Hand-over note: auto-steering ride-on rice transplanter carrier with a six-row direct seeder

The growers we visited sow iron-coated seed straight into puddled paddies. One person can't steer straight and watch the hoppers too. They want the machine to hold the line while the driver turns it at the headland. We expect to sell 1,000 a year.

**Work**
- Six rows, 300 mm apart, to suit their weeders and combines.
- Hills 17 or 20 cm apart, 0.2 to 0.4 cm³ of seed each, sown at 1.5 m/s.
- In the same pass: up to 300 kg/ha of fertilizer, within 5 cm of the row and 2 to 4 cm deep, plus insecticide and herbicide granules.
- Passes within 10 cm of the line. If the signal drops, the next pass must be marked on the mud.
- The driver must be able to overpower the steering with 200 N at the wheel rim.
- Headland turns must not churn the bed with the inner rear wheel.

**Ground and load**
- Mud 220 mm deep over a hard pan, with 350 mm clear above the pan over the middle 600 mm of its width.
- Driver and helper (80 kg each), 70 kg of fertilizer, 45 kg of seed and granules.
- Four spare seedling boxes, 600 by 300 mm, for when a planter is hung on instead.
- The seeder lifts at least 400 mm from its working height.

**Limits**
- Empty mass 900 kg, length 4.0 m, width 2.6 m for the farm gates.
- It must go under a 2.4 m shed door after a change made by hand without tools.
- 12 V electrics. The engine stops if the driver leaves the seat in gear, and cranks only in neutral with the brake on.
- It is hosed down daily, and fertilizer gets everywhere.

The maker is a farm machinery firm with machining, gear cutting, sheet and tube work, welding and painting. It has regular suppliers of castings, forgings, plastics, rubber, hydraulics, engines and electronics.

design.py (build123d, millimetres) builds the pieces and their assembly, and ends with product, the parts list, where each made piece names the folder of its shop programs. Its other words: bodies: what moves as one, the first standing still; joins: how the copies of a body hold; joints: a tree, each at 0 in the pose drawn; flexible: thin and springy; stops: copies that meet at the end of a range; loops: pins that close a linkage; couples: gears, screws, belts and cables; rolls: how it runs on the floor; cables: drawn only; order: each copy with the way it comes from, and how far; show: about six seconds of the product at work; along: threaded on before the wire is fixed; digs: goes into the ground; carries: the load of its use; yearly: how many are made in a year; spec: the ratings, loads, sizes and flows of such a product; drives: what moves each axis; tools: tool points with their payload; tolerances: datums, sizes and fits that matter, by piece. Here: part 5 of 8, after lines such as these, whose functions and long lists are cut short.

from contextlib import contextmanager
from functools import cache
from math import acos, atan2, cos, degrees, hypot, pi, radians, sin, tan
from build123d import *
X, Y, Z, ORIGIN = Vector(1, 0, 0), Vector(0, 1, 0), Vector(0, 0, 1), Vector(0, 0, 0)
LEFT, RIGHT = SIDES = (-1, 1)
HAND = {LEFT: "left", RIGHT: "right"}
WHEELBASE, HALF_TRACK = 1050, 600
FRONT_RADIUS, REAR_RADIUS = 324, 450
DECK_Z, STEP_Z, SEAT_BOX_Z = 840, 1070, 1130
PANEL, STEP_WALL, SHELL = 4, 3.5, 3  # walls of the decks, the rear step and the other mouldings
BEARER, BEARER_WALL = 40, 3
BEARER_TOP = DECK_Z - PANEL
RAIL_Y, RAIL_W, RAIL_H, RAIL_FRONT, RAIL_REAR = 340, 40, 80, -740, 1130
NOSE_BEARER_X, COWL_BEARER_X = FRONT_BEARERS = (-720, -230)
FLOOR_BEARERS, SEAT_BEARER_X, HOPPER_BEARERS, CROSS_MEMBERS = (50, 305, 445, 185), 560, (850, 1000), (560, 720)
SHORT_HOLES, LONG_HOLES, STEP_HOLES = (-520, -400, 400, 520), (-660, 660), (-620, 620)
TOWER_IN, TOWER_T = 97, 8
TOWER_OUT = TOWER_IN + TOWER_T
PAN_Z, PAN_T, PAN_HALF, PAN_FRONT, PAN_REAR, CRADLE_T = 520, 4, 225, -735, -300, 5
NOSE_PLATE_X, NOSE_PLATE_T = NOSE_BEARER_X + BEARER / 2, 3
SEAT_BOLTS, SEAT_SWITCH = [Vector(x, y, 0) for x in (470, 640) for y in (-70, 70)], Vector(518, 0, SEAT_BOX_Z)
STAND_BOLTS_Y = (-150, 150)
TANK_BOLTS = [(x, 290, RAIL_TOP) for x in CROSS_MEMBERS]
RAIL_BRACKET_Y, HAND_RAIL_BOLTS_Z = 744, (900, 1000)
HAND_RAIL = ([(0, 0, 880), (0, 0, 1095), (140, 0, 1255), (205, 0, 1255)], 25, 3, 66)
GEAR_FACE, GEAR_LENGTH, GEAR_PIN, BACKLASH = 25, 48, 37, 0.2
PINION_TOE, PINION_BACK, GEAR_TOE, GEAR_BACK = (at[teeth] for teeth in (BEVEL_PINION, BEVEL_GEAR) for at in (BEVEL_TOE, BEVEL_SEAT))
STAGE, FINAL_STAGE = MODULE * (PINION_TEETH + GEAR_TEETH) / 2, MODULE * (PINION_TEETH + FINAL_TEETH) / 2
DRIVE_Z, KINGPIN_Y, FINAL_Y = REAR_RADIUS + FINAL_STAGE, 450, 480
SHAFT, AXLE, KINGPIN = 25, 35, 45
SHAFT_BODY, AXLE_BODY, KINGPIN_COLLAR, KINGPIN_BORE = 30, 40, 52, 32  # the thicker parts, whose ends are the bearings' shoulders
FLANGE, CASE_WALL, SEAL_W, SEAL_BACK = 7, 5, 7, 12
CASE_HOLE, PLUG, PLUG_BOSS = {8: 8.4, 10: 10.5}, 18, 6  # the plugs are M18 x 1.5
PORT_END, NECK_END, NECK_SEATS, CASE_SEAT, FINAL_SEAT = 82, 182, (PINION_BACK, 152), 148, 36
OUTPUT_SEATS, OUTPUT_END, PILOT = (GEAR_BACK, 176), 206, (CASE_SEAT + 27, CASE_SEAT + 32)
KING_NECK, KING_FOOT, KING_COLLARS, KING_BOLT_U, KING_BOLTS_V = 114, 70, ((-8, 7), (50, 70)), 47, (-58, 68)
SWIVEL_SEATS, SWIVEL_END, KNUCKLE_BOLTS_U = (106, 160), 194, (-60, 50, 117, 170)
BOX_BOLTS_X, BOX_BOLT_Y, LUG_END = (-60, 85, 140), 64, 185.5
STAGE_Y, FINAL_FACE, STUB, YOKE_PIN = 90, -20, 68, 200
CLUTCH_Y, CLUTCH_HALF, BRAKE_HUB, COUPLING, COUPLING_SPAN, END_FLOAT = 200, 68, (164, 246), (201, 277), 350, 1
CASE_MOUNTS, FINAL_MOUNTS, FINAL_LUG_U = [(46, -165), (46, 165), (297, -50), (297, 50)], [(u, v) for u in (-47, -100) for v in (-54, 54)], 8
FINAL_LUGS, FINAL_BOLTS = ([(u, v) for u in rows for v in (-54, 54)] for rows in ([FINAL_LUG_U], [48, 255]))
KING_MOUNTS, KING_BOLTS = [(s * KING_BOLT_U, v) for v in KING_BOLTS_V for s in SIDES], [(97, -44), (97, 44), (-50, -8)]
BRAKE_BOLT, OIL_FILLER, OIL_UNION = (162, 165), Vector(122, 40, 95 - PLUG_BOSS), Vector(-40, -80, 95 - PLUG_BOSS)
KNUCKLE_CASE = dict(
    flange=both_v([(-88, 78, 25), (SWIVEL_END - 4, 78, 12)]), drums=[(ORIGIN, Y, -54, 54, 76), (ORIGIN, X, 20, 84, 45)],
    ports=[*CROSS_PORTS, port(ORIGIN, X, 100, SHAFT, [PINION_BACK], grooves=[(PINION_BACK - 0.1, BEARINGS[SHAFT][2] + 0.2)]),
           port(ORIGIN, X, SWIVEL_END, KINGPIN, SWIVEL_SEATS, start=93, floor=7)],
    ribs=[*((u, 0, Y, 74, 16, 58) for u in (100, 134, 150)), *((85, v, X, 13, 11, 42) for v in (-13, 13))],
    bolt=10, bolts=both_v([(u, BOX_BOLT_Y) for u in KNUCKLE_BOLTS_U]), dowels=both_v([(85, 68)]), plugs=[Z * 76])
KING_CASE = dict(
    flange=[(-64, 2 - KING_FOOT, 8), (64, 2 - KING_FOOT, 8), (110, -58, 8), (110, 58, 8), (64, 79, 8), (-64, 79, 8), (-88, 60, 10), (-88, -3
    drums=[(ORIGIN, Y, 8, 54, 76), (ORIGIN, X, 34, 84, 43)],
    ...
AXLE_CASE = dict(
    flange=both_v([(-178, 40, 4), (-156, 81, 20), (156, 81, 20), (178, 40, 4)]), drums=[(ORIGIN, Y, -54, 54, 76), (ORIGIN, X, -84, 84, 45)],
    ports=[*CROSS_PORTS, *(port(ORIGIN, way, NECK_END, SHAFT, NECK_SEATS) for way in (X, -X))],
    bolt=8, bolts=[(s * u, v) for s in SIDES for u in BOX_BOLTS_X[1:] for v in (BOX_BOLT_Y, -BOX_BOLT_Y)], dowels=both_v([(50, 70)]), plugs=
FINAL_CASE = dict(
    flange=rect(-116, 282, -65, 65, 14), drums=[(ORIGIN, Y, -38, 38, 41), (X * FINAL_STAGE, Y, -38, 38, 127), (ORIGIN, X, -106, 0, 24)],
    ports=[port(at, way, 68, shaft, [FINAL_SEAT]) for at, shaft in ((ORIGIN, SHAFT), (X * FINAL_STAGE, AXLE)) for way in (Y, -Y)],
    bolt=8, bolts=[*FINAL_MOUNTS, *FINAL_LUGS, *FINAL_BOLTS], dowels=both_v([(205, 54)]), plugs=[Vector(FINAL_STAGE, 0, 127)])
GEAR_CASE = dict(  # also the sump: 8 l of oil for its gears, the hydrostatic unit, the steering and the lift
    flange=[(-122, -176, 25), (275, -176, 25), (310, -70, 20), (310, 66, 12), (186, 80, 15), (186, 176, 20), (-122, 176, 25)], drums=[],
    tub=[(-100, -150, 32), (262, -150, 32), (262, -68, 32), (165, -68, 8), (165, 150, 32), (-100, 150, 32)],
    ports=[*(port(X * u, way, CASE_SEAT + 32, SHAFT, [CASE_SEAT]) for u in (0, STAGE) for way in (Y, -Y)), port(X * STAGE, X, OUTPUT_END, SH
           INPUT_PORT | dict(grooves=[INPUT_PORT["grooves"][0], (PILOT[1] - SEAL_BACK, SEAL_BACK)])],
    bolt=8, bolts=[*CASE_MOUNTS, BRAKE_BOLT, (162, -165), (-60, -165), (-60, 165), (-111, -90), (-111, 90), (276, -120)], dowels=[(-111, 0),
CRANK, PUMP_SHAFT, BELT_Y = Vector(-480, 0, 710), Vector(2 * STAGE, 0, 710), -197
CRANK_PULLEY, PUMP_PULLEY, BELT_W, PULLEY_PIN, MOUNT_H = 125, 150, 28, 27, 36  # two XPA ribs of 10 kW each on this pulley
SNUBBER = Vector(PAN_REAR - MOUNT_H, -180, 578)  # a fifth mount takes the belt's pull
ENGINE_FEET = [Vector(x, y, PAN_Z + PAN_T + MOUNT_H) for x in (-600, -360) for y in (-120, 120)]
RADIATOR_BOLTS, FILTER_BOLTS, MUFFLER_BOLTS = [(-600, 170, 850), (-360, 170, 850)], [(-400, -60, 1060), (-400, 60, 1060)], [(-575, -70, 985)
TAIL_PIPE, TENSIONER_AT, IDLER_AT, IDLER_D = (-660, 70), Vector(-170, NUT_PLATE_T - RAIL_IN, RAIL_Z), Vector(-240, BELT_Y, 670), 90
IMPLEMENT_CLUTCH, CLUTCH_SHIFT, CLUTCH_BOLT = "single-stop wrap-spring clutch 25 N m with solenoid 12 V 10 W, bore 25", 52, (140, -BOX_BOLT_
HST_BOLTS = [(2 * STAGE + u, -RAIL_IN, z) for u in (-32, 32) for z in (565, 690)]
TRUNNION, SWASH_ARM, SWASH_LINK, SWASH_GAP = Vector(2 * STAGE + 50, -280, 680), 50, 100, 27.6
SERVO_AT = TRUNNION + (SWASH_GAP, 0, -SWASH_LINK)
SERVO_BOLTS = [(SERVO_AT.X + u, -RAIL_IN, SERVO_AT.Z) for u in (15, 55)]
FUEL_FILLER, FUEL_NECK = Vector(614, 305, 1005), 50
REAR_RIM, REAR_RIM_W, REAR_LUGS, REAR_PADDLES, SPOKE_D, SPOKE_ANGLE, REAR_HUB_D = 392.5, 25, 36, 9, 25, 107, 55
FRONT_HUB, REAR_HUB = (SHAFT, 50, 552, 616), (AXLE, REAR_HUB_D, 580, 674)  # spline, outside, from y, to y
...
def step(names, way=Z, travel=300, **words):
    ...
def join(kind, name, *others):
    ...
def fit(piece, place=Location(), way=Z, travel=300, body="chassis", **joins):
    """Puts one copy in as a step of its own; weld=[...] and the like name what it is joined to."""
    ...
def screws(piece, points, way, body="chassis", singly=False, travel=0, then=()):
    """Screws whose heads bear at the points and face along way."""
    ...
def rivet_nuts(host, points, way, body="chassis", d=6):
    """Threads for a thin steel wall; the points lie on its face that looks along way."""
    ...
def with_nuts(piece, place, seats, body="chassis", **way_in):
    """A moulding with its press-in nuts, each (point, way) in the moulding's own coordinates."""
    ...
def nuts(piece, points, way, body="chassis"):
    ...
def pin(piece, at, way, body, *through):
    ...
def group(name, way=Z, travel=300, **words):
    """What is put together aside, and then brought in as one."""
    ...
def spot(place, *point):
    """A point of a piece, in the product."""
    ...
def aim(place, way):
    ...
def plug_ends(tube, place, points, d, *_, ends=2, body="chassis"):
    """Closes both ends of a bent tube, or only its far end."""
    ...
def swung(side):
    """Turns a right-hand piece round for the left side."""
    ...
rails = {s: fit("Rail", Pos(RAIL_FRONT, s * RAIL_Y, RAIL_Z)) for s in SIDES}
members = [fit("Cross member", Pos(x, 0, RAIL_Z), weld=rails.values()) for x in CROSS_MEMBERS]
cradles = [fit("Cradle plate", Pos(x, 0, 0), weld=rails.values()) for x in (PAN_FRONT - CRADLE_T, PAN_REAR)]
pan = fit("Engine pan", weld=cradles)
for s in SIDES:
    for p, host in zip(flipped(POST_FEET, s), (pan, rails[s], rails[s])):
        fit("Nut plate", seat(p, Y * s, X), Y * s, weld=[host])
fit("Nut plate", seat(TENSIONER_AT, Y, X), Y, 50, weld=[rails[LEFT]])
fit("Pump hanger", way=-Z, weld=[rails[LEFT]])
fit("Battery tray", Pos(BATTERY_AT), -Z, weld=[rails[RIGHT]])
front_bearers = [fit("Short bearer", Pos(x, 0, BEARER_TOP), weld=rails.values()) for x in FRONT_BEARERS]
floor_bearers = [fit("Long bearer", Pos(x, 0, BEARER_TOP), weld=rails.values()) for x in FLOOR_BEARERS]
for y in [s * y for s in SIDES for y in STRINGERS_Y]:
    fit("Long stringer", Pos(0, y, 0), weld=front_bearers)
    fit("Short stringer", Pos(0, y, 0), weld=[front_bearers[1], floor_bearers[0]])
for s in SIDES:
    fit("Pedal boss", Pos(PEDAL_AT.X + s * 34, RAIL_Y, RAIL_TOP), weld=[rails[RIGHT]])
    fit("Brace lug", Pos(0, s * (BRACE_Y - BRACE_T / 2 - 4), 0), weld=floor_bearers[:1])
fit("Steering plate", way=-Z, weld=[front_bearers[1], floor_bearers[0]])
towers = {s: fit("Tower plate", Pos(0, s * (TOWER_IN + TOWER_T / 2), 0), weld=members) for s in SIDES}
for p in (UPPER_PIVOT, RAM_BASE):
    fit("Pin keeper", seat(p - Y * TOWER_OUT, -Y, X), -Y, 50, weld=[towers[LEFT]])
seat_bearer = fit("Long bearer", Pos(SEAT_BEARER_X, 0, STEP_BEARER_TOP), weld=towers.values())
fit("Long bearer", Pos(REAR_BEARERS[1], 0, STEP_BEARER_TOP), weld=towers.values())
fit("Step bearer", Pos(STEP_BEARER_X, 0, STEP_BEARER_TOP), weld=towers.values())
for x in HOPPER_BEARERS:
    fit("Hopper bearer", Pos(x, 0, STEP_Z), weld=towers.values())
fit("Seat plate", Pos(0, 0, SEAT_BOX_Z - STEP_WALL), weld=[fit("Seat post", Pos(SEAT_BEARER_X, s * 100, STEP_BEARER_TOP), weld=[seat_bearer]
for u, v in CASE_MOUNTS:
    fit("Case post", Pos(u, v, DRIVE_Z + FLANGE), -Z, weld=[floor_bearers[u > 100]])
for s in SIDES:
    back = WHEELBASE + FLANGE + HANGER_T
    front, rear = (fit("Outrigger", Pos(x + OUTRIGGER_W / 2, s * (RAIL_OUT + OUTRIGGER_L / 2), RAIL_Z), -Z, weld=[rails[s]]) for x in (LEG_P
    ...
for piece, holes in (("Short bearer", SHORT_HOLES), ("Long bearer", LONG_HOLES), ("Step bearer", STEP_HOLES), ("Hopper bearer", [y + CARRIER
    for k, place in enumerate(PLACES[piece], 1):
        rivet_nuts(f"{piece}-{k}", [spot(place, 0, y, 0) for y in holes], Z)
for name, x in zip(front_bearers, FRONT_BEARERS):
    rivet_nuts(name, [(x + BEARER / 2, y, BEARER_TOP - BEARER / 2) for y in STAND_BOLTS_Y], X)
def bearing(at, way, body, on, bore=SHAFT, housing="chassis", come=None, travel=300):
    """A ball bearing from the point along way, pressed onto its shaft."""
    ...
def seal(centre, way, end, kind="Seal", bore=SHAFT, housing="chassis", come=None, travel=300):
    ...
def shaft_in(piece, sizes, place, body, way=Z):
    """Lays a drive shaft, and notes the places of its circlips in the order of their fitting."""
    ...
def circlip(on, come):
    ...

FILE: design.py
def bevel(piece, apex, way, toward, body, come=None):
    return fit(piece, seat(apex, way, toward), come or way, 300, body)


def pinned(piece, at, way, toward, body, on, reach=GEAR_PIN, come=None):
    name = fit(piece, seat(at, way, toward), come or way, 300, body)
    pin("Spring pin 8x40", at + way * reach, toward, body, name, on)
    return name


def clipped(piece, at, way, toward, body, on, come=None):
    """A gear on a spline, between two circlips."""
    circlip(on, come or way)
    name = fit(piece, seat(at, way, toward), come or way, 300, body)
    circlip(on, come or way)
    return name


def neck_end(apex, neck, toward, body, on, seats=NECK_SEATS, end=NECK_END):
    """Seal, circlip, bearings, bevel pinion and circlip, threaded onto a shaft from its pinion end."""
    seal(apex, neck, end, housing=HOUSING.get(body, "chassis"), come=-neck)
    circlip(on, -neck)
    for s in reversed(seats):
        bearing(apex + neck * s, neck, body, on, housing=HOUSING.get(body, "chassis"), come=-neck)
    name = bevel("Bevel pinion", apex, neck, toward, body, -neck)
    circlip(on, -neck)
    return name


def cross_ends(apex, way, body, on, kinds, housing="chassis"):
    for w, kind in zip((way, -way), kinds):
        bearing(apex + w * GEAR_BACK, w, body, on, housing=housing)
        seal(apex, w, PORT_END, kind, housing=housing)


def close_case(halves, case, place, bolts, body="chassis", lift=70, then=(), reach=0):
    """The halves meet on two dowels; each half of a small case has a plug, to fill and to drain it."""
    up, t, d = aim(place, Z), FLANGE, case["bolt"]
    lower = fit(halves[-1], place * Rot(180, 0, 0), -up, lift + 20, body)
    dowels = lay("Dowel 6x12", [place * Pos(*p) for p in case["dowels"]], body)
    step(dowels, up, 14)
    upper = lay(halves[0], [place], body)
    step(upper, path=[up * lift, *then])
    for half in (lower, *upper):
        join("press", half, *dowels)
    screws({8: "Cap screw M8x25", 10: "Cap screw M10x30"}[d], [spot(place, u, v, t) for u, v in bolts], up, body, singly=True, travel=reach)
    nuts(f"Lock nut M{d}", [spot(place, u, v, -t) for u, v in bolts], -up, body)
    if "tub" not in case:
        for s in SIDES:
            screws("Screw plug", [spot(place, u, v, s * (h + PLUG_BOSS)) for u, v, h in case["plugs"]], up * s, body, travel=12)


def clevis(length, at, way, toward, body):
    name = fit(f"Clevis pin 8x{length}", seat(at, way), way, length + 5, body)
    fit("E-clip", seat(at - way * (length + 0.32), way, -toward), toward, 14, body, snap=[name])


# The transmission and both axles are built on a fixture, and lifted into the frame.
# Sliding splines lie between any two cases. The gear case holds oil, the others semi-fluid gear grease; all are closed on anaerobic flange sealant.
MESH, CLIPS, HOUSING = {}, {}, {"seeder input": "seeder"}

AXLE_AT, COUNTER_AT, INPUT_AT, REAR_AT = (Vector(x, 0, DRIVE_Z) for x in (0, STAGE, 2 * STAGE, WHEELBASE))
OIL_DRAIN, OIL_TOP_UP, OIL_SUCTION, OIL_RETURN = (AXLE_AT + (u, v, s * (h + PLUG_BOSS)) for u, v, h in GEAR_CASE["plugs"] for s in SIDES)
with group("drive train", path=[Vector(-98, 0, -70), Z * -600]):
    MESH["ring"], = lay("Differential", [seat(AXLE_AT, Y, X)], "front axle")
    for s in SIDES:
        MESH["side gear", s], = lay("Side gear", [seat(AXLE_AT, Y * s, X)], f"{HAND[s]} half shaft")
    step([MESH["ring"], *(MESH["side gear", s] for s in SIDES)])
    for s in SIDES:
        body = f"{HAND[s]} half shaft"
        with group(body, Y * s):
            half = shaft_in("Half shaft", HALF_SHAFT, seat(AXLE_AT, Y * s, X), body)
            bearing(AXLE_AT + Y * s * CASE_SEAT, Y * s, body, half, come=Y * -s)
            seal(AXLE_AT, Y * s, CASE_SEAT + 32)
            fit("Axle boot", seat(AXLE_AT + Y * s * (CASE_SEAT + 27), Y * s), Y * s)
            MESH["half", s] = neck_end(AXLE_AT + Y * s * KINGPIN_Y, Y * -s, X, body, half, NECK_SEATS[:1], KING_NECK)
    with group("countershaft", X):
        counter = shaft_in("Countershaft", COUNTERSHAFT, seat(COUNTER_AT, Y, X), "countershaft")
        MESH["take-off"] = clipped("Take-off pinion", COUNTER_AT, -Y, X, "countershaft", counter)
        MESH["counter", LEFT] = clipped("Counter gear", COUNTER_AT - Y * STAGE_Y, -Y, X, "countershaft", counter)
        MESH["counter", RIGHT] = clipped("Final pinion", COUNTER_AT + Y * COUNTER_PINION[1], -Y, X, "countershaft", counter, Y)
        circlip(counter, Y)
        for s, kind, bore in ((LEFT, "End cap", SHAFT), (RIGHT, "Brake seal", AXLE)):
            bearing(COUNTER_AT + Y * s * CASE_SEAT, Y * s, "countershaft", counter)
            seal(COUNTER_AT, Y * s, CASE_SEAT + 32, kind, bore)
    with group("hydrostatic unit", X):
        motor = lay("Hydrostatic motor shaft", [seat(INPUT_AT, -Y, X)], "hydrostatic motor")
        pump = lay("Hydrostatic pump shaft", [seat(PUMP_SHAFT + Y * BELT_Y, Y, X)], "hydrostatic pump")
        step(lay("Hydrostatic unit", [Location()]) + motor + pump + lay("Swash trunnion", [seat(TRUNNION, X, Y)], "swash lever"))
        seal(INPUT_AT, -Y, CASE_SEAT + 32, come=Y)
        bearing(INPUT_AT - Y * CASE_SEAT, -Y, "hydrostatic motor", motor[0], come=Y)
        MESH["input"] = pinned("Spur pinion", INPUT_AT - Y * STAGE_Y, -Y, X, "hydrostatic motor", motor[0], come=Y)
        pinned("Pump pulley", PUMP_SHAFT + Y * BELT_Y, Y, X, "hydrostatic pump", pump[0], PULLEY_PIN)
    with group("propeller shaft", X):
        propeller = shaft_in("Output shaft", OUTPUT_SHAFT, seat(COUNTER_AT, X, Z), "propeller shaft")
        for x in reversed(OUTPUT_SEATS):
            bearing(COUNTER_AT + X * x, X, "propeller shaft", propeller, come=-X)
        MESH["propeller gear"] = bevel("Propeller gear", COUNTER_AT, X, Z, "propeller shaft", -X)
        for way in (-X, X):
            circlip(propeller, way)
        seal(COUNTER_AT, X, OUTPUT_END)
        for piece, x in (("Spline coupling", -COUPLING_SPAN), ("Propeller shaft", 0), ("Spline coupling", 0)):
            fit(piece, seat(REAR_AT + X * x, -X, Z), X, body="propeller shaft")
    with group("pinion shaft", X):
        MESH["propeller pinion"] = neck_end(REAR_AT, -X, Z, "propeller shaft", shaft_in("Pinion shaft", PINION_SHAFT, seat(REAR_AT, -X, Z), "propeller shaft"))
    with group("cross shaft", X):
        cross = shaft_in("Cross shaft", CROSS_SHAFT, seat(REAR_AT, Y, Z), "cross shaft")
        circlip(cross, Y)
        MESH["cross"] = bevel("Bevel gear", REAR_AT, Y, Z, "cross shaft")
        cross_ends(REAR_AT, Y, "cross shaft", cross, ("Seal", "Seal"))
        for s in SIDES:
            at = REAR_AT + Y * s * FINAL_Y
            fit("Side clutch", seat(REAR_AT + Y * s * CLUTCH_Y, Y * s, Z), Y * s, body="cross shaft")
            with group(f"{HAND[s]} final pinion", Y * s):
                stub = shaft_in("Final pinion shaft", FINAL_PINION_SHAFT, seat(at, Y * s, Z), "cross shaft")
                circlip(stub, Y * s)
                MESH["final pinion", s] = fit("Final pinion", seat(at + Y * s * FINAL_FACE, Y * s, Z), Y * s, body="cross shaft")
                fit("Distance ring", seat(at + Y * s * (FINAL_FACE + GEAR_LENGTH), Y * s), Y * s, body="cross shaft")
                for way, kind in ((Y * s, "End cap"), (Y * -s, "Seal")):
                    bearing(at + way * FINAL_SEAT, way, "cross shaft", stub)
                    seal(at, way, 68, kind)
    with group("implement shaft", X):
        MESH["implement"] = neck_end(REAR_AT, X, Z, "implement shaft", shaft_in("Stub shaft", STUB_SHAFT, seat(REAR_AT, X, Z), "implement shaft"))
    close_case(("Upper gear case", "Lower gear case"), GEAR_CASE, Pos(AXLE_AT), GEAR_CASE["bolts"][5:], lift=66, then=[Y * 21, Z * 150])
    for piece, at, way, toward in (("Screw plug", OIL_DRAIN, -Z, X), ("Suction strainer", OIL_SUCTION, -Z, -Y), ("Return union", OIL_RETURN, Z, Y)):
        fit(piece, seat(at, way, toward), way, 40)
    close_case(("Axle case half",), AXLE_CASE, Pos(REAR_AT), AXLE_CASE["bolts"][4:-1])
    clutch_hub = lay("Implement clutch hub", [seat(REAR_AT, X, Z)], "implement shaft")
    step(lay("Implement clutch", [Pos(REAR_AT)]) + clutch_hub, X)
    pin("Spring pin 8x40", REAR_AT + X * YOKE_PIN, -Z, "implement shaft", *clutch_hub, "Stub shaft-1")
    screws("Cap screw M8x35", [REAR_AT + (*CLUTCH_BOLT, FLANGE + 8)], Z)
    nuts("Lock nut M8", [REAR_AT + (*CLUTCH_BOLT, -FLANGE)], -Z)
    for s in SIDES:
        hand, top, low, final = HAND[s], AXLE_AT + Y * s * KINGPIN_Y, Vector(0, s * KINGPIN_Y, FRONT_RADIUS), Vector(WHEELBASE, s * FINAL_Y, REAR_RADIUS)
        knuckle, king = f"{hand} knuckle", f"{hand} king shaft"
        with group(king, Y * s):
            upright = shaft_in("King shaft", KING_SHAFT, seat(low, Z, X), king)
            circlip(upright, Z)
            MESH["king gear", s] = bevel("Bevel gear", top, Z, X, king)
            cross_ends(top, Z, king, upright, ["End cap"])
            with group(f"{hand} kingpin", -Z):
                tube = shaft_in("Kingpin tube", KINGPIN_TUBE, seat(low, Z, X), "chassis")
                seal(low, Z, SWIVEL_END, bore=KINGPIN_COLLAR, housing=knuckle, come=-Z)
                for z in reversed(SWIVEL_SEATS):
                    bearing(low + Z * z, Z, "chassis", tube, KINGPIN, knuckle, -Z)
                circlip(tube, -Z)
            bearing(low + Z * PINION_BACK, Z, king, upright, housing=knuckle, come=-Z)
            MESH["king pinion", s] = bevel("Bevel pinion", low, Z, X, f"{hand} king pinion", -Z)
            circlip(upright, -Z)
        with group(f"{hand} front wheel shaft", -Z):  # its gear lies inboard, so that the drive's torque cancels the wheel's offset from the kingpin but for 12 mm
            stub = shaft_in("Front wheel shaft", FRONT_WHEEL_SHAFT, seat(low, Y * s, X), f"{hand} front wheel")
            circlip(stub, Y * -s)
            MESH["front wheel", s] = bevel("Bevel gear", low, Y * -s, X, f"{hand} front wheel")
            cross_ends(low, Y * s, f"{hand} front wheel", stub, ("Seal", "End cap"), knuckle)
        close_case(("King case", "King case cover"), KING_CASE, seat(top, X * -s, Y * -s), KING_BOLTS)
        close_case(("Knuckle case half",), KNUCKLE_CASE, seat(low, -X, Z), [b for b in KNUCKLE_CASE["bolts"] if b[0] != STEERING_ARM_Z], knuckle)
        fit("Steering arm", seat(low + Z * STEERING_ARM_Z, Z * s, X), -X, 60, knuckle)
        screws("Cap screw M10x30", [low + (FLANGE, t * BOX_BOLT_Y, STEERING_ARM_Z) for t in SIDES], X, knuckle)
        with group(f"{hand} rear wheel shaft", -Z):
            stub = shaft_in("Rear wheel shaft", REAR_WHEEL_SHAFT, seat(final, Y * s, Z), f"{hand} rear wheel")
            MESH["final gear", s] = clipped("Final gear", final + Y * s * FINAL_FACE, Y * s, Z, f"{hand} rear wheel", stub)
            for way, kind in ((Y * s, "Seal"), (Y * -s, "End cap")):
                bearing(final + way * FINAL_SEAT, way, f"{hand} rear wheel", stub, AXLE)
                seal(final, way, 68, kind, AXLE)
        final_place = seat(REAR_AT + Y * s * FINAL_Y, -X, -Z)
        shared = min(FINAL_BOLTS[:2], key=lambda b: s * spot(final_place, *b).Y)  # it holds the release fork too
        close_case(("Final case half",), FINAL_CASE, final_place, [b for b in FINAL_BOLTS if b != shared], lift=125, reach=160)
        fit("Release fork", Pos(REAR_AT) * swung(s), X * s, 160)
        screws("Cap screw M8x35", [spot(final_place, *shared) + X * s * (FLANGE + 8)], X * s, travel=160)
        fit("Lock nut M8", seat(spot(final_place, *shared) - X * s * FLANGE, X * -s), X * -s, 146)
    brake = lay("Brake hub", [Pos(COUNTER_AT)], "countershaft")
    step(lay("Brake housing", [Pos(COUNTER_AT)]) + brake, path=[Y * 30, X * 200])
    screws("Cap screw M8x35", [(*BRAKE_BOLT, DRIVE_Z + FLANGE + 8)], Z)
    nuts("Lock nut M8", [(*BRAKE_BOLT, DRIVE_Z - FLANGE)], -Z)
screws("Cap screw M8x25", [(u, v, DRIVE_Z - FLANGE) for u, v in CASE_MOUNTS] + [REAR_AT + (u, v, -FLANGE) for u, v in AXLE_CASE["bolts"][:4]], -Z, singly=True)
screws("Cap screw M10x30", paired([(-FLANGE, KINGPIN_Y - u, DRIVE_Z + v) for u, v in KING_MOUNTS]), -X, singly=True, travel=90)
screws("Cap screw M8x25", paired([(WHEELBASE - FLANGE, FINAL_Y + v, DRIVE_Z - u) for u, v in FINAL_MOUNTS + FINAL_LUGS]), -X, singly=True, travel=150)
screws("Cap screw M8x25", [Vector(p) - Y * 8 for p in HST_BOLTS], -Y)
fit("Oil filler", Pos(OIL_TOP_UP))

# Swash servo and its parallel link
with group("swash lever", X, 20):
    fit("Swash arm", seat(TRUNNION, X, Y), body="swash lever")
    fit("Swash link", seat(TRUNNION + (SWASH_GAP / 2, SWASH_ARM, 0), X, -Z), X, body="swash link")
    clevis(11, TRUNNION + (6, SWASH_ARM, 0), -X, Y, "swash lever")
screws("Flange screw M6x10", [TRUNNION + X * 11], X, "swash lever")
with group("swash servo", X, 60):
    step(lay("Swash servo", [Location()]) + lay("Swash servo shaft", [seat(SERVO_AT, -X, Y)], "servo arm"))
    fit("Swash arm", seat(SERVO_AT, -X, Y), -X, body="servo arm")
    screws("Flange screw M6x10", [SERVO_AT - X * 11], -X, "servo arm")
screws("Cap screw M8x25", [Vector(p) - Y * 8 for p in SERVO_BOLTS], -Y)
clevis(11, SERVO_AT + (-6, SWASH_ARM, 0), X, Y, "servo arm")

# Engine, belt and tank
with group("engine", Z, 600):
    crank = lay("Engine crankshaft", [seat(CRANK + Y * BELT_Y, Y, X)], "crankshaft")
    step(lay("Engine", [Location()]) + crank)
    step(lay("Engine mount", [Pos(p - Z * MOUNT_H) for p in ENGINE_FEET]), -Z, 20)
    fit("Engine mount", seat(SNUBBER + X * MOUNT_H, -X), X, 20)
    pinned("Engine pulley", CRANK + Y * BELT_Y, Y, X, "crankshaft", crank[0], PULLEY_PIN, -Y)
    for piece, bolts, way in (("Radiator", RADIATOR_BOLTS, Y), ("Air cleaner", FILTER_BOLTS, Z), ("Muffler", MUFFLER_BOLTS, -X)):
        fit(piece, way=way)
        screws("Cap screw M8x25", [Vector(p) + way * 8 for p in bolts], way)
screws("Cap screw M8x16", [(p.X, p.Y, PAN_Z) for p in ENGINE_FEET], -Z)
screws("Cap screw M8x16", [SNUBBER + X * (MOUNT_H + CRADLE_T)], X)
step(lay("Belt tensioner", [Location()]) + lay("Tensioner roller", [seat(IDLER_AT, Y)], "belt roller"), path=[Y * 30, Z * -300])
screws("Cap screw M6x16", [TENSIONER_AT + (u, 8, v) for u, v in POST_BOLTS], Y, singly=True)
step(lay("Belt", [Location()]), in_place="wound")  # an endless belt, slipped over the pulleys with the tensioner lifted
fit("Fuel tank", way=X, travel=700)
screws("Cap screw M8x90", [Vector(p) - Z * RAIL_H for p in TANK_BOLTS], -Z)

# Wheels: the steel is welded, then the rubber is moulded on.
for s in SIDES:
    body, place = f"{HAND[s]} front wheel", seat((0, s * HALF_TRACK, FRONT_RADIUS), Y * s, X)
    with group(body, Y * s, 100):
        boss = fit("Front hub", seat((0, s * FRONT_HUB[3], FRONT_RADIUS), Y * -s, X), body=body)
        well = fit("Hub well", place, Y * s, body=body, weld=[fit("Hub flange", place, Y * s, body=body, weld=[boss])])
        disc = fit("Front wheel disc", place, Y * s, body=body, weld=[well])
        rim = fit("Front rim", place, Y * s, body=body, weld=[disc])
        fit("Front wheel face", place, Y * s, body=body, weld=[well, rim])
        tyre = lay("Front tyre", [place], body)
        step(tyre, in_place="poured")  # compression moulded and vulcanised on the rim
        join("overmould", tyre[0], rim)
    screws("Hub bolt", [(0, s * FRONT_HUB[3], FRONT_RADIUS)], Y * s, body, travel=60)
    body, centre = f"{HAND[s]} rear wheel", Vector(WHEELBASE, s * HALF_TRACK, REAR_RADIUS)
    with group(body, Y * s, 150):
        boss = fit("Rear hub", seat((WHEELBASE, s * REAR_HUB[3], REAR_RADIUS), Y * -s, Z), body=body)
        spokes = [fit("Spoke", seat(centre + heading(a) * REAR_HUB_D / 2, heading(a)), Y * s, body=body, weld=[boss]) for a in range(SPOKE_ANGLE, 360, 120)]
        rim = fit("Rear rim", seat(centre, Y * s, -Z), Y * s, body=body, weld=spokes)
        fit("Star plate", seat(centre, Y * s, heading(SPOKE_ANGLE)), Y * s, body=body, weld=[boss, *spokes])
        tyre = lay("Rear tyre", [seat(centre, Y * s, -Z)], body)
        step(tyre, in_place="poured")  # compression moulded and vulcanised on the rim
        join("overmould", tyre[0], rim)
    screws("Hub bolt", [(WHEELBASE, s * REAR_HUB[3], REAR_RADIUS)], Y * s, body, travel=60)

# Steering
step(lay("Power steering unit", [Location()]) + lay("Power steering input", [COLUMN], "column") + lay("Power steering output", [COLUMN], "pitman"), COLUMN_WAY, 450)
screws("Cap screw M8x25", [Vector(p) + Z * 14 for p in UNIT_BOLTS], Z)
fit("Steering encoder", COLUMN, COLUMN_WAY)
screws("Cap screw M6x12", [spot(COLUMN, u, v, s + 4) for u, v, s in ENCODER_SCREWS], COLUMN_WAY)
fit("Pitman arm", COLUMN, -COLUMN_WAY, 100, "pitman")
screws("Cap screw M8x25", [spot(COLUMN, u, v, s - PITMAN_T) for u, v, s in PITMAN_BOLTS], -COLUMN_WAY, "pitman")
for s in SIDES:
    body, (inner, outer) = f"{HAND[s]} tie rod", TIE_BALLS[s]
    along = (outer - inner).normalized()
    ends = ((inner, along, COLUMN_WAY, "pitman"), (outer, -along, Z, f"{HAND[s]} knuckle"))
    with group(body, -Z, 40):
        fit("Tie rod", seat(inner + along * ROD_END, along), body=body)
        for at, way, up, carrier in ends:
            step(lay("Rod end", [seat(at, up - way * up.dot(way), way)], body) + lay("Rod end ball", [seat(at, up)], carrier), -way, 30)
    for at, way, up, carrier in ends:
        screws("Cap screw M12x40", [at - up * BALL_HALF], -up, carrier)

# Decks and column
step(lay("Floor deck", [Location()]), path=[Z * 200, X * -55, Z * 400])
fit("Front deck", travel=700)
screws("Panel screw M6x16", [(x, y, DECK_Z) for xs, ys in ((FRONT_BEARERS, SHORT_HOLES), (FLOOR_BEARERS, LONG_HOLES)) for x in xs for y in ys], Z)
with group("steering column", COLUMN_WAY, 500):
    stand = fit("Column stand")
    tube = fit("Column tube", COLUMN, COLUMN_WAY, weld=[stand])
    for s in SIDES:
        fit("Stand brace", Pos(0, s * BRACE_Y, 0), Y * s, weld=[stand])
    fit("Motor plate", COLUMN, -COLUMN_WAY, 40, weld=[tube])
    fit("Column bush", COLUMN * Pos(0, 0, MOTOR_PLATE_S + 4), -COLUMN_WAY, 40, press=[tube])
    fit("Column bush", COLUMN * Pos(0, 0, COLUMN_TOP_S - 20), COLUMN_WAY, 40, press=[tube])
    rivet_nuts(stand, [p - Z * SHELL for p in (*DASH_SCREWS, *CONTROL_SCREWS)], Z)
    rivet_nuts(stand, [spot(CONTROLLER, *p) for p in CONTROLLER_SCREWS], X)
    step(lay("Board spacer", [CONTROLLER * Pos(*p) for p in BOARD_HOLES]), X, 10)
    fit("Thermal pad", CONTROLLER, X, 10, glue=[stand])
    fit("Controller board", CONTROLLER * Pos(0, 0, STANDOFF), X, 20)
    screws("Cap screw M3x6", [spot(CONTROLLER, *p, STANDOFF + BOARD_T) for p in BOARD_HOLES], X)
    fit("Controller gasket", CONTROLLER, X, 33)
    fit("Cable seal", CONTROLLER * Pos(0, 0, GASKET), X, 58)
    step(lay("Controller cover", [CONTROLLER * Pos(0, 0, GASKET)]), path=[X * 36, Z * 70, Y * 400])
    screws("Button screw M6x16", [spot(CONTROLLER, *p, GASKET + SHELL) for p in CONTROLLER_SCREWS], X, singly=True, travel=88, then=[Y * 400])
    rotor = lay("Steering motor shaft", [COLUMN * Pos(0, MOTOR_V, 0)], "steering motor")
    step(lay("Steering motor", [COLUMN]) + rotor, path=[COLUMN_WAY * 52, X * 200])
    screws("Button screw M6x12", [spot(COLUMN, u, v, s - 4) for u, v, s in MOTOR_SCREWS], -COLUMN_WAY)
    column = fit("Column shaft", COLUMN, COLUMN_WAY, 500, "column")
    for piece, v, gear, body, on, size in (("Steering pinion", MOTOR_V, STEERING_PINION, "steering motor", rotor[0], "Spring pin 4x20"), ("Column gear", 0, COLUMN_GEAR, "column", column, "Spring pin 6x32")):
        name = fit(piece, COLUMN * seat((0, v, COLUMN_GEAR_S), -Z, X), -COLUMN_WAY, 85, body)
        pin(size, spot(COLUMN, 0, v, COLUMN_GEAR_S - gear[7]), aim(COLUMN, X), body, name, on)
pin("Spring pin 6x32", spot(COLUMN, 0, 0, COLUMN_PIN_S), aim(COLUMN, X), "column", column, "Power steering input-1")
screws("Cap screw M6x16", [(STAND_X + STAND_T, y, BEARER_TOP - BEARER / 2) for y in STAND_BOLTS_Y], X)
for s in SIDES:
    screws("Cap screw M8x16", [Vector(p) + Y * s * (BRACE_Y + BRACE_T / 2) for p in BRACE_BOLTS], Y * s, singly=True, then=[Z * -130])

def pivot(piece, at, body, *then):
    name, = lay(piece, [seat(at, Y, X)], body)
    step([name], path=[Y * -(2 * PIN_KEEPERS[piece] + 15), *then])
    for s in SIDES:
        pin("Spring pin 6x32", at + Y * s * PIN_KEEPERS[piece], X, body, name)


def link_with_eyes(piece, at, kind, bushes, body, levers=()):
    bar = fit(piece, Pos(at) * Rot(0, -LINK_ANGLE, 0), body=body)
    eyes = [(fit(kind, seat(p, Y), Y, body=body, weld=[bar]), p) for p in (at, at + LINK_WAY * LINK)]
    for s in levers:
        fit("Lift lever", Pos(at + Y * s * (LINK_H + LEVER_T) / 2), Y * s, body=body, weld=[bar, eyes[0][0]])
    for name, p in eyes:
        for y in bushes:
            fit("Link bush", seat(p + Y * y, Y), Y if y >= 0 else -Y, 50, body, press=[name])


# Lift linkage
with group("upper link", X, 400):
    link_with_eyes("Upper link", UPPER_PIVOT, "Long eye", [s * (LONG_EYE - SHORT_EYE) / 2 for s in SIDES], "upper link", SIDES)
    fit("Pin keeper", seat(RAM_TIP - Y * (LINK_H / 2 + LEVER_T), -Y, X), -Y, 50, "upper link", weld=["Lift lever-1"])
    ram = seat(RAM_BASE, RAM_TIP - RAM_BASE, Y.cross(RAM_TIP - RAM_BASE))
    step(lay("Lift cylinder", [ram], "lift cylinder") + lay("Lift piston rod", [ram], "lift piston"), -X)
    pivot("Ram pin", RAM_TIP, "upper link")
pivot("Short pivot pin", UPPER_PIVOT, "chassis")
pivot("Short pivot pin", RAM_BASE, "chassis")
for s in SIDES:
    with group(f"{HAND[s]} lower link", X):
        link_with_eyes("Lower link", LOWER_PIVOT + Y * s * LOWER_LINK_Y, "Short eye", [0], f"{HAND[s]} lower link")
pivot("Long pivot pin", LOWER_PIVOT, "chassis", X * -150)
with group("hitch", X):
    cheek = fit("Hitch cheek", Pos(0, -TOWER_IN - TOWER_T / 2, 0), body="hitch")
    fit("Pin keeper", seat(UPPER_HITCH - Y * TOWER_OUT, -Y, X), -Y, 50, "hitch", weld=[cheek])
    plates = [fit(piece, Pos(x, 0, ROLL_Z), Y, body="hitch", weld=[cheek]) for piece, x in zip(("Hitch front plate", "Hitch rear plate"), HITCH_PLATES_X)]
    boss = fit("Roll boss", seat((ROLL_BOSS[0], 0, ROLL_Z), X), X, body="hitch", weld=plates)
    fit("Hitch cheek", Pos(0, TOWER_IN + TOWER_T / 2, 0), Y, body="hitch", weld=plates)
    fit("Actuator stud", seat(ROLL_BASE - X * 15, -X), X, body="hitch", weld=plates[:1])
    for x, way in ((ROLL_BOSS[0] + 15, -X), (ROLL_BOSS[1] - 16, X)):
        fit("Roll bush", seat((x, 0, ROLL_Z), X), way, 40, "hitch", press=[boss])
    step(lay("Roll actuator", [seat(ROLL_BASE, Y, -X)], "roll actuator") + lay("Roll actuator rod", [seat(ROLL_BASE, Y, -X)], "roll rod"), X)
    fit("Shoulder screw", seat(ROLL_BASE + X * 15, X), X, 50, "hitch")
pivot("Short pivot pin", UPPER_HITCH, "hitch")
pivot("Long pivot pin", LOWER_HITCH, "hitch")
fit("Lift valve", Pos(LOWER_PIVOT - Y * TOWER_OUT), -Z)
screws("Cap screw M6x40", [LOWER_PIVOT + (u, -TOWER_OUT - 34, -45) for u in (-45, -70)], -Y)

# Nose, step, cowl, hood and seat
with group("nose", Z, 400):
    fit("Nose plate")
    with_nuts("Front grille", Location(), [(p - X * SHELL, -X) for p in GRILLE_EARS], way=-X)
    for piece in ("Left head lamp", "Right head lamp"):
        fit(piece, way=-X)
    screws("Button screw M5x12", [p + X * NOSE_PLATE_T for p in paired(LAMP_SCREWS)], X)
    screws("Button screw M5x12", [p + X * NOSE_PLATE_T for p in GRILLE_EARS], X)
screws("Cap screw M6x16", [(NOSE_PLATE_X + NOSE_PLATE_T, y, BEARER_TOP - BEARER / 2) for y in STAND_BOLTS_Y], X)
fit("Rear step")
screws("Panel screw M6x16", STEP_SCREWS, Z)
fit("Fuel filler", Pos(FUEL_FILLER), Z, 100, clamp=["Fuel tank-1"])
fit("Seat")
screws("Cap screw M8x25", [p + Z * (SEAT_BOX_Z - STEP_WALL - 6) for p in SEAT_BOLTS], -Z, singly=True, travel=125)
with_nuts("Cowl", Location(), foot_seats(COWL_FEET, 20), travel=600)
fit("Dash", way=COLUMN_WAY)
fit("Instrument panel", Pos(PANEL_AT))
fit("Key switch and stop button", Pos(KEY_AT))
step(lay("Lever pivot", [Pos(LEVER_AT)]) + lay("Lever socket", [Pos(LEVER_AT + Z * LEVER_PIVOT)], "travel lever"))
screws("Panel screw M6x16", DASH_SCREWS, Z)
screws("Button screw M6x16", [p + Z * 3 for p in CONTROL_SCREWS], Z)
with group("travel lever"):
    lever = fit("Travel lever", Pos(LEVER_AT + Z * LEVER_PIVOT), body="travel lever")
    fit("Jam nut", Pos(LEVER_AT + Z * (LEVER_PIVOT + 38)), -Z, 30, "travel lever")
lean = (Vector(TRAVEL_LEVER[0][3]) - Vector(TRAVEL_LEVER[0][2])).normalized()
fit("Lever grip", seat(LEVER_AT + Z * LEVER_PIVOT + TRAVEL_LEVER[0][3] - lean * 15, lean), lean, body="travel lever", press=[lever])
pin("Spring pin 6x32", spot(COLUMN, 0, 0, WHEEL_PIN_S), aim(COLUMN, X), "column", fit("Steering wheel", COLUMN, COLUMN_WAY, body="column"), column)
step(lay("Pedal pivot", [Pos(PEDAL_AT)]) + lay("Brake pedal", [Pos(PEDAL_AT + Z * LEVER_PIVOT)], "brake pedal"))
screws("Cap screw M6x16", [PEDAL_AT + (u, 0, 3) for u in (-34, 34)], Z)
GROMMETS = {}
for s in SIDES:
    place = grille_bracket_place(s)
    with group(f"{HAND[s]} grille bracket", path=[Z * 3, Y * s * 80]):
        rivet_nuts(fit("Grille bracket", place), [spot(place, *p) for p in GRILLE_FEET], -Z, d=5)
        GROMMETS[s] = lay("Grommet 10", [place * seat((u, v, -GRILLE_STANDOFF), -Z) for u, v in GRILLE_PEGS])
        step(GROMMETS[s], aim(place, Z), 10)
    screws("Panel screw M5x14", [spot(place, *p) - Z * PANEL for p in GRILLE_FEET], -Z, singly=True, travel=100, then=[Y * s * 30, Z * -46])
with_nuts("Hood", Location(), foot_seats(HOOD_FEET, -850), way=-X, travel=700)

for s in SIDES:
    outward = aim(side_grille_place(s), Z)
    cover = lay(f"{HAND[s].title()} side grille", [side_grille_place(s)])
    step(cover, path=[outward * 26, Z * 3, outward * 40])
    join("press", *cover, *GROMMETS[s])
    rail_place = Pos(SEAT_BEARER_X, s * (RAIL_BRACKET_Y + 42.5), 0)
    plug_ends(fit("Hand rail", rail_place, Y * s), rail_place, *HAND_RAIL)
    screws("Cap screw M6x100", [(SEAT_BEARER_X, s * (RAIL_BRACKET_Y + 55), z) for z in HAND_RAIL_BOLTS_Z], Y * s)
    nuts("Lock nut M6", [(SEAT_BEARER_X, s * (RAIL_BRACKET_Y - 30), z) for z in HAND_RAIL_BOLTS_Z], Y * -s)
screws("Panel screw M5x14", [p - Z * PANEL for p in HOOD_FEET], -Z, singly=True, travel=146)
screws("Panel screw M5x14", [p - Z * PANEL for p in COWL_FEET], -Z, singly=True, then=[X * 60])
with group("centre sight"):
    rod = fit("Centre sight rod", Pos(MASCOT_AT))
    fit("Lock nut M8", Pos(MASCOT_AT), -Z, 30)
    lean = (Vector(MASCOT[0][2]) - Vector(MASCOT[0][1])).normalized()
    fit("Sight knob", seat(MASCOT_AT + MASCOT[0][2] - lean * 15, lean), lean, press=[rod])
nuts("Lock nut M8", [MASCOT_AT - Z * PANEL], -Z)

rivet_nuts("Battery tray-1", BATTERY_SCREWS, Z)
fit("Fuse box", Pos(FUSES_AT))
step(lay("Battery", [Pos(BATTERY_AT)]) + lay("Battery cover", [Pos(BATTERY_AT)]))
screws("Cap screw M6x16", [p + Z * 6 for p in BATTERY_SCREWS], Z)

def tray_arm(place, post_x, side, post):
    under = place * Pos(0, side * POST_Y, -(ARM + BAR_T) / 2)
    reach = (post_x - under.position.X) / aim(place, X).X
    gusset = fit("Arm gusset", under * Pos(reach, 0, 0) * Rot(0, 0, 180 * (reach > 0)), aim(place, X * -reach).normalized(), 40, weld=[post])
    return fit("Tray arm", place * Pos(0, side * TRAY_Y, 0) * swung(side), Y * side, weld=[gusset])


# Racks, hoop and receiver
for s in SIDES:
    out = Pos(0, s * TRAY_Y, 0)
    with group(f"{HAND[s]} rack", path=[Y * s * 230, X * -25, Y * s * 470]):
        post = fit(f"{HAND[s].title()} post")
        for p in flipped([POST_TOE, POST_HEEL], s):
            fit("Post foot", seat(p, Y * s, X), Y * -s, 30, weld=[post])
        stay = fit("Post stay", Pos(POST_FRONT, 0, 0) * swung(s), -X, weld=[post])
        fit("Post foot", seat(*flipped([POST_TIE], s), Y * s, X), Y * -s, 30, weld=[stay])
        cheeks = [fit("Hoop hinge", Pos(0, s * POST_Y + t * (POST_D + HINGE_T) / 2, 0), Y * t, weld=[post]) for t in SIDES]
        for x in HOOP_RESTS_X:
            fit("Hoop rest", seat((x, s * POST_Y, HINGE_Z - HOOP_D / 2 - 5), Y), weld=cheeks)
        if s == RIGHT:
            fit("Display shelf", Pos(DISPLAY_AT), -Y, weld=cheeks[:1])
        lower = [tray_arm(LOWER_TRAY * Pos(u, 0, -ARM / 2), x, s, post) for u, x in zip(TRAY_WELLS_U[::2], (POST_FRONT, POST_REAR))]
        upper = [tray_arm(place, x, s, post) for place, x in zip(UPPER_ARMS, (POST_FRONT, POST_REAR))]
        loop = fit("Tray loop", out, -Z, 50, weld=lower)
        for u in TRAY_WELLS_U[1:]:
            fit("Upright bar", out * UPRIGHT_TRAY * Pos(u, 0, 0), -X, 30, weld=[loop])
        behind = out * UPRIGHT_TRAY * Pos(0, 0, 0.04 - BAR_T - LOOP_D - WIRE / 2)  # the weld sinks the wire into the tube
        fit("Box holder", behind * Pos(0, 0, -WIRE), X, weld=[fit("Holder wire", behind * Pos(u, 0, 0), X, weld=[loop]) for u in HOLDER_WIRES_U])
        fit("Rack rail", out * RACK_RAIL * Pos(0, s * (ARM_OUT + RACK_LINK_T / 2), 0), Y * s, weld=upper)
        sight = Pos(*flipped([SIDE_SIGHT_AT], s)) * swung(s)
        rod = fit("Side sight rod", sight, Y * s, weld=[fit("Sight lug", seat(sight.position, Y * s, heading(33)), Y * s, weld=[post])])
        if s == LEFT:
            pads = [fit("Basket plate", seat((x, *tuple(spot(BASKET_PLACE, x - POST_REAR, 0, 123))[1:]), -Y, X), -Y, weld=[post]) for x in (POST_FRONT, POST_REAR)]
            with group("basket", -Y):
                hoops = [fit("Basket rib", BASKET_PLACE * Pos(x, 0, 0)) for x in range(BASKET_FRONT + 10, BASKET_REAR, 150)]
                fit("Basket floor", BASKET_PLACE, weld=hoops)
                for z in (62, 120, BASKET_H):
                    fit("Basket rail", BASKET_PLACE * Pos(0, 0, z), weld=[*hoops, *pads])
        for piece, count, top in (("Tray arm", 4, ARM / 2), ("Upright bar", 2, 0)):
            for k, place in list(enumerate(PLACES[piece], 1))[-count:]:
                rivet_nuts(f"{piece}-{k}", [spot(place, 0, v, top) for v in TRAY_WELLS_V], aim(place, Z))
        plug_ends(loop, out, *TRAY_LOOP)
        for strut in RACK_LINKS:
            fit("Rack link", out * strut * Pos(0, s * (ARM_OUT + 1.5 * RACK_LINK_T), 0), Y * s)
            for piece, u in (("Cap screw M6x35", 0), ("Flange screw M6x10", RACK_LINK)):
                screws(piece, [spot(out * strut, u, s * (ARM_OUT + 2 * RACK_LINK_T), 0)], Y * s)
            nuts("Lock nut M6", [spot(out * strut, 0, s * (LOOP_HALF - LOOP_D / 2), 0)], Y * -s)
        fit("Sight tip", sight * seat(Vector(SIDE_SIGHT[0][2]) + Z * 15, -Z), -Z, 30, press=[rod])
        for tray, wells in ((LOWER_TRAY, TRAY_WELLS_U[::2]), (UPRIGHT_TRAY, TRAY_WELLS_U[1:]), (UPPER_TRAY, [(UPPER_TRAY.inverse() * place).position.X for place in UPPER_ARMS])):
            fit("Seedling tray", out * tray, aim(tray, -X), 700)
            screws("Panel screw M6x16", [spot(out * tray, u, v, SHELL) for u in wells for v in TRAY_WELLS_V], aim(tray, Z))
    for p in flipped(POST_FEET, s):
        screws("Cap screw M6x16", [p + (u, s * POST_FOOT_T, v) for u, v in POST_BOLTS], Y * s, singly=True, travel=43)
with group("hoop"):
    hoop = fit("Antenna hoop", body="hoop")
    fit("Pod plate", Pos(POD_AT), body="hoop", weld=[hoop])
    knee, corner = flipped(HOOP_SIDE[1:], LEFT)
    leg, slant = (corner - knee).normalized(), heading(HOOP_STAY_ANGLE)
    root = knee + (X + leg) * HOOP_D / 2 + X * HOOP_STAY_L * slant.Z
    fit("Hoop stay", seat(root, leg * slant.X - X * slant.Z, X * slant.X + leg * slant.Z), X + leg, 50, "hoop", weld=[hoop])
    plug_ends(hoop, Location(), *HOOP, body="hoop")
    step(lay("Receiver base", [Pos(POD_AT)], "hoop") + lay("Receiver dome", [Pos(POD_AT)], "hoop"))
    screws("Cap screw M6x12", [POD_AT + p - Z * 3 for p in POD_SCREWS], -Z, "hoop")
for s in SIDES:
    inside, outside = (Vector(HOOP_PIVOT_X, s * (POST_Y + t * (POST_D / 2 + HINGE_T)), HINGE_Z) for t in SIDES)
    step(lay("Hinge washer", [seat((HOOP_PIVOT_X, s * POST_Y + t * POST_D / 2, HINGE_Z), Y * -t) for t in SIDES]), Z, 40)
    screws("Cap screw M8x50", [outside], Y * s)
    nuts("Lock nut M8", [inside], Y * -s)
    fit("Lock pin", seat((HOOP_LOCK_X, outside.Y, HINGE_Z), Y * s), Y * s, 50, f"{HAND[s]} hoop pin")
fit("Guidance display", Pos(DISPLAY_AT), Z, 100)
screws("Button screw M5x12", [DISPLAY_AT + p - Z * BAR_T for p in DISPLAY_SCREWS], -Z)


def meter(kind, at, body, turning, toward, way):
    """Two halves round a roller and its brush."""
    place = seat(at, -Y, X)
    seats = lambda s: [((0, METER_TOP - SHELL - 0.2, s * HOPPER_SCREW_Y), -Y), ((METER_BACK - SHELL - 0.15, WINDOW_V, s * WINDOW_SCREW_Y), -X)][:1 + (kind == "seed")]
    with group(f"{kind} meter at {at.Y:.0f}", way, 200):
        with_nuts(f"Left {kind} meter half", place, seats(1), body)
        wheel = fit(f"{kind.title()} roller", seat(at, Y, toward), Y, 40, turning)
        fit("Cut-off brush", place, Y, 40, body)
        with_nuts(f"Right {kind} meter half", place, seats(-1), body, way=Y, travel=40)
        if kind == "seed":
            fit("Roller retainer", seat(at - Y * (METER_WEB + 9.8), -Y), -Y, 40, turning, press=[wheel])
            fit("Cell slide", seat(at, Y, toward), Y, 60, turning)


def close_lid(piece, kind, floor, clips, body, drain_u=0):
    z, front, rear = kind[1][-1][:3]
    bin_name = f"{piece} hopper-{len(PLACES[piece + ' hopper'])}"
    top = fit(f"{piece} lid", Pos(floor + Z * z), Z, 50, body)
    for s, y in clips:
        fit("Lid clip", Pos(floor + (rear + LIP if s > 0 else front - LIP, y, z)) * swung(s), X * s, 10, body, clamp=[top, bin_name])
    for y in kind[2] if drain_u else ():
        fit("Drain cap", Pos(floor + (drain_u, y, 0)), -Z, 10, body, press=[bin_name])


# Fertilizer unit
with group("fertilizer frame"):
    manifold = fit("Air manifold", Pos(MANIFOLD_AT))
    for y in FERT_ROWS:
        fit("Air nozzle", seat(MANIFOLD_AT + (MANIFOLD / 2, y, 0), X, Z), X, weld=[manifold])
    for y in FERT_PAIRS:
        fit("Meter carrier", Pos(0, y, 0), X, weld=[manifold])
    rivet_nuts(manifold, [p for s in SIDES for p in MANIFOLD_SCREWS[s]], Z)
screws("Cap screw M6x16", [p + Z * CARRIER_T for p in CARRIER_SCREWS], Z)
for k, y in enumerate(FERT_ROWS, 1):
    fit("Pipe saddle", Pos(FERT_AT.X, y, MANIFOLD_AT.Z), glue=[f"Air nozzle-{k}"])
for y in FERT_ROWS:
    meter("fertilizer", FERT_AT + Y * y, "chassis", "fertilizer shaft", X, Z)
motor_place = seat(FERT_AT + Y * (FERT_ROWS[0] - METER_HALF), -Y, X)
step(lay("Fertilizer motor", [motor_place]) + lay("Fertilizer motor shaft", [motor_place], "fertilizer shaft"), -Y, 40)
screws("Cap screw M6x120", [FERT_AT + (u, FERT_ROWS[0] - METER_HALF - 6, v) for u, v in METER_BOLTS[:2]], -Y)
screws("Cap screw M6x110", [FERT_AT + (u, y - METER_HALF, v) for y in FERT_ROWS[2::2] for u, v in METER_BOLTS[:2]], -Y)
screws("Cap screw M6x110", [FERT_AT + (u, y + METER_HALF, v) for y in FERT_ROWS[1::2] for u, v in METER_BOLTS[2:]], Y)
fit("Fertilizer shaft", seat(FERT_AT, Y, X), Y, 1150, "fertilizer shaft", press=["Fertilizer motor shaft-1"])
floor = FERT_AT + Z * METER_TOP
with_nuts("Fertilizer hopper", Pos(floor), [(spot(FLAP_PLACE, -FERT_HOPPER[4] - 0.1, y + v, 0) - floor, aim(FLAP_PLACE, -X)) for y in FERT_PAIRS for v in FLAP_SCREWS_Y])
screws("Panel screw M5x14", [FERT_AT + (0, y + s * (FERT_OFFSET + HOPPER_SCREW_Y), METER_TOP + FERT_HOPPER[4]) for y in FERT_PAIRS for s in SIDES], Z)
for y in FERT_PAIRS:
    fit("Splash flap", FLAP_PLACE * Pos(0, y, 0), X, 30)
screws("Panel screw M5x14", [spot(FLAP_PLACE, SHELL, y + v, 0) for y in FERT_PAIRS for v in FLAP_SCREWS_Y], aim(FLAP_PLACE, X))
close_lid("Fertilizer", FERT_HOPPER, FERT_AT + Z * METER_TOP, [(s, y) for s in SIDES for y in FERT_CLIPS_Y], "chassis", FERT_DRAIN_U)
for s, piece in ((LEFT, "Blower"), (RIGHT, "Residue box")):
    fit(piece, way=X)
    screws("Cap screw M6x16", [p + Z * 6 for p in MANIFOLD_SCREWS[s]], Z)
fit("Intake duct", Pos(BLOWER_AT), -Z, 22, clamp=["Blower-1"])

# Cardan shaft
FRONT_JOINT, REAR_JOINT = REAR_AT + X * (CARDAN_REACH + CLUTCH_SHIFT), SEEDER_BOX - X * CARDAN_REACH
CARDAN_WAY = (REAR_JOINT - FRONT_JOINT).normalized()
yokes = lay("Cardan yoke", [seat(FRONT_JOINT, -X, Z)], "implement shaft") + lay("Cardan yoke", [seat(REAR_JOINT, X, Z)], "seeder input")
step(yokes + lay("Cardan cross", [seat(FRONT_JOINT, X, Z)], "front cross") + lay("Cardan cross", [seat(REAR_JOINT, X, Z)], "rear cross")
     + lay("Cardan tube", [seat(FRONT_JOINT, CARDAN_WAY, Y)], "cardan tube") + lay("Cardan bar", [seat(REAR_JOINT, -CARDAN_WAY, Y)], "cardan bar"), X, 60)
pin("Spring pin 8x40", REAR_AT + X * (YOKE_PIN + CLUTCH_SHIFT), -Z, "implement shaft", yokes[0], *clutch_hub)
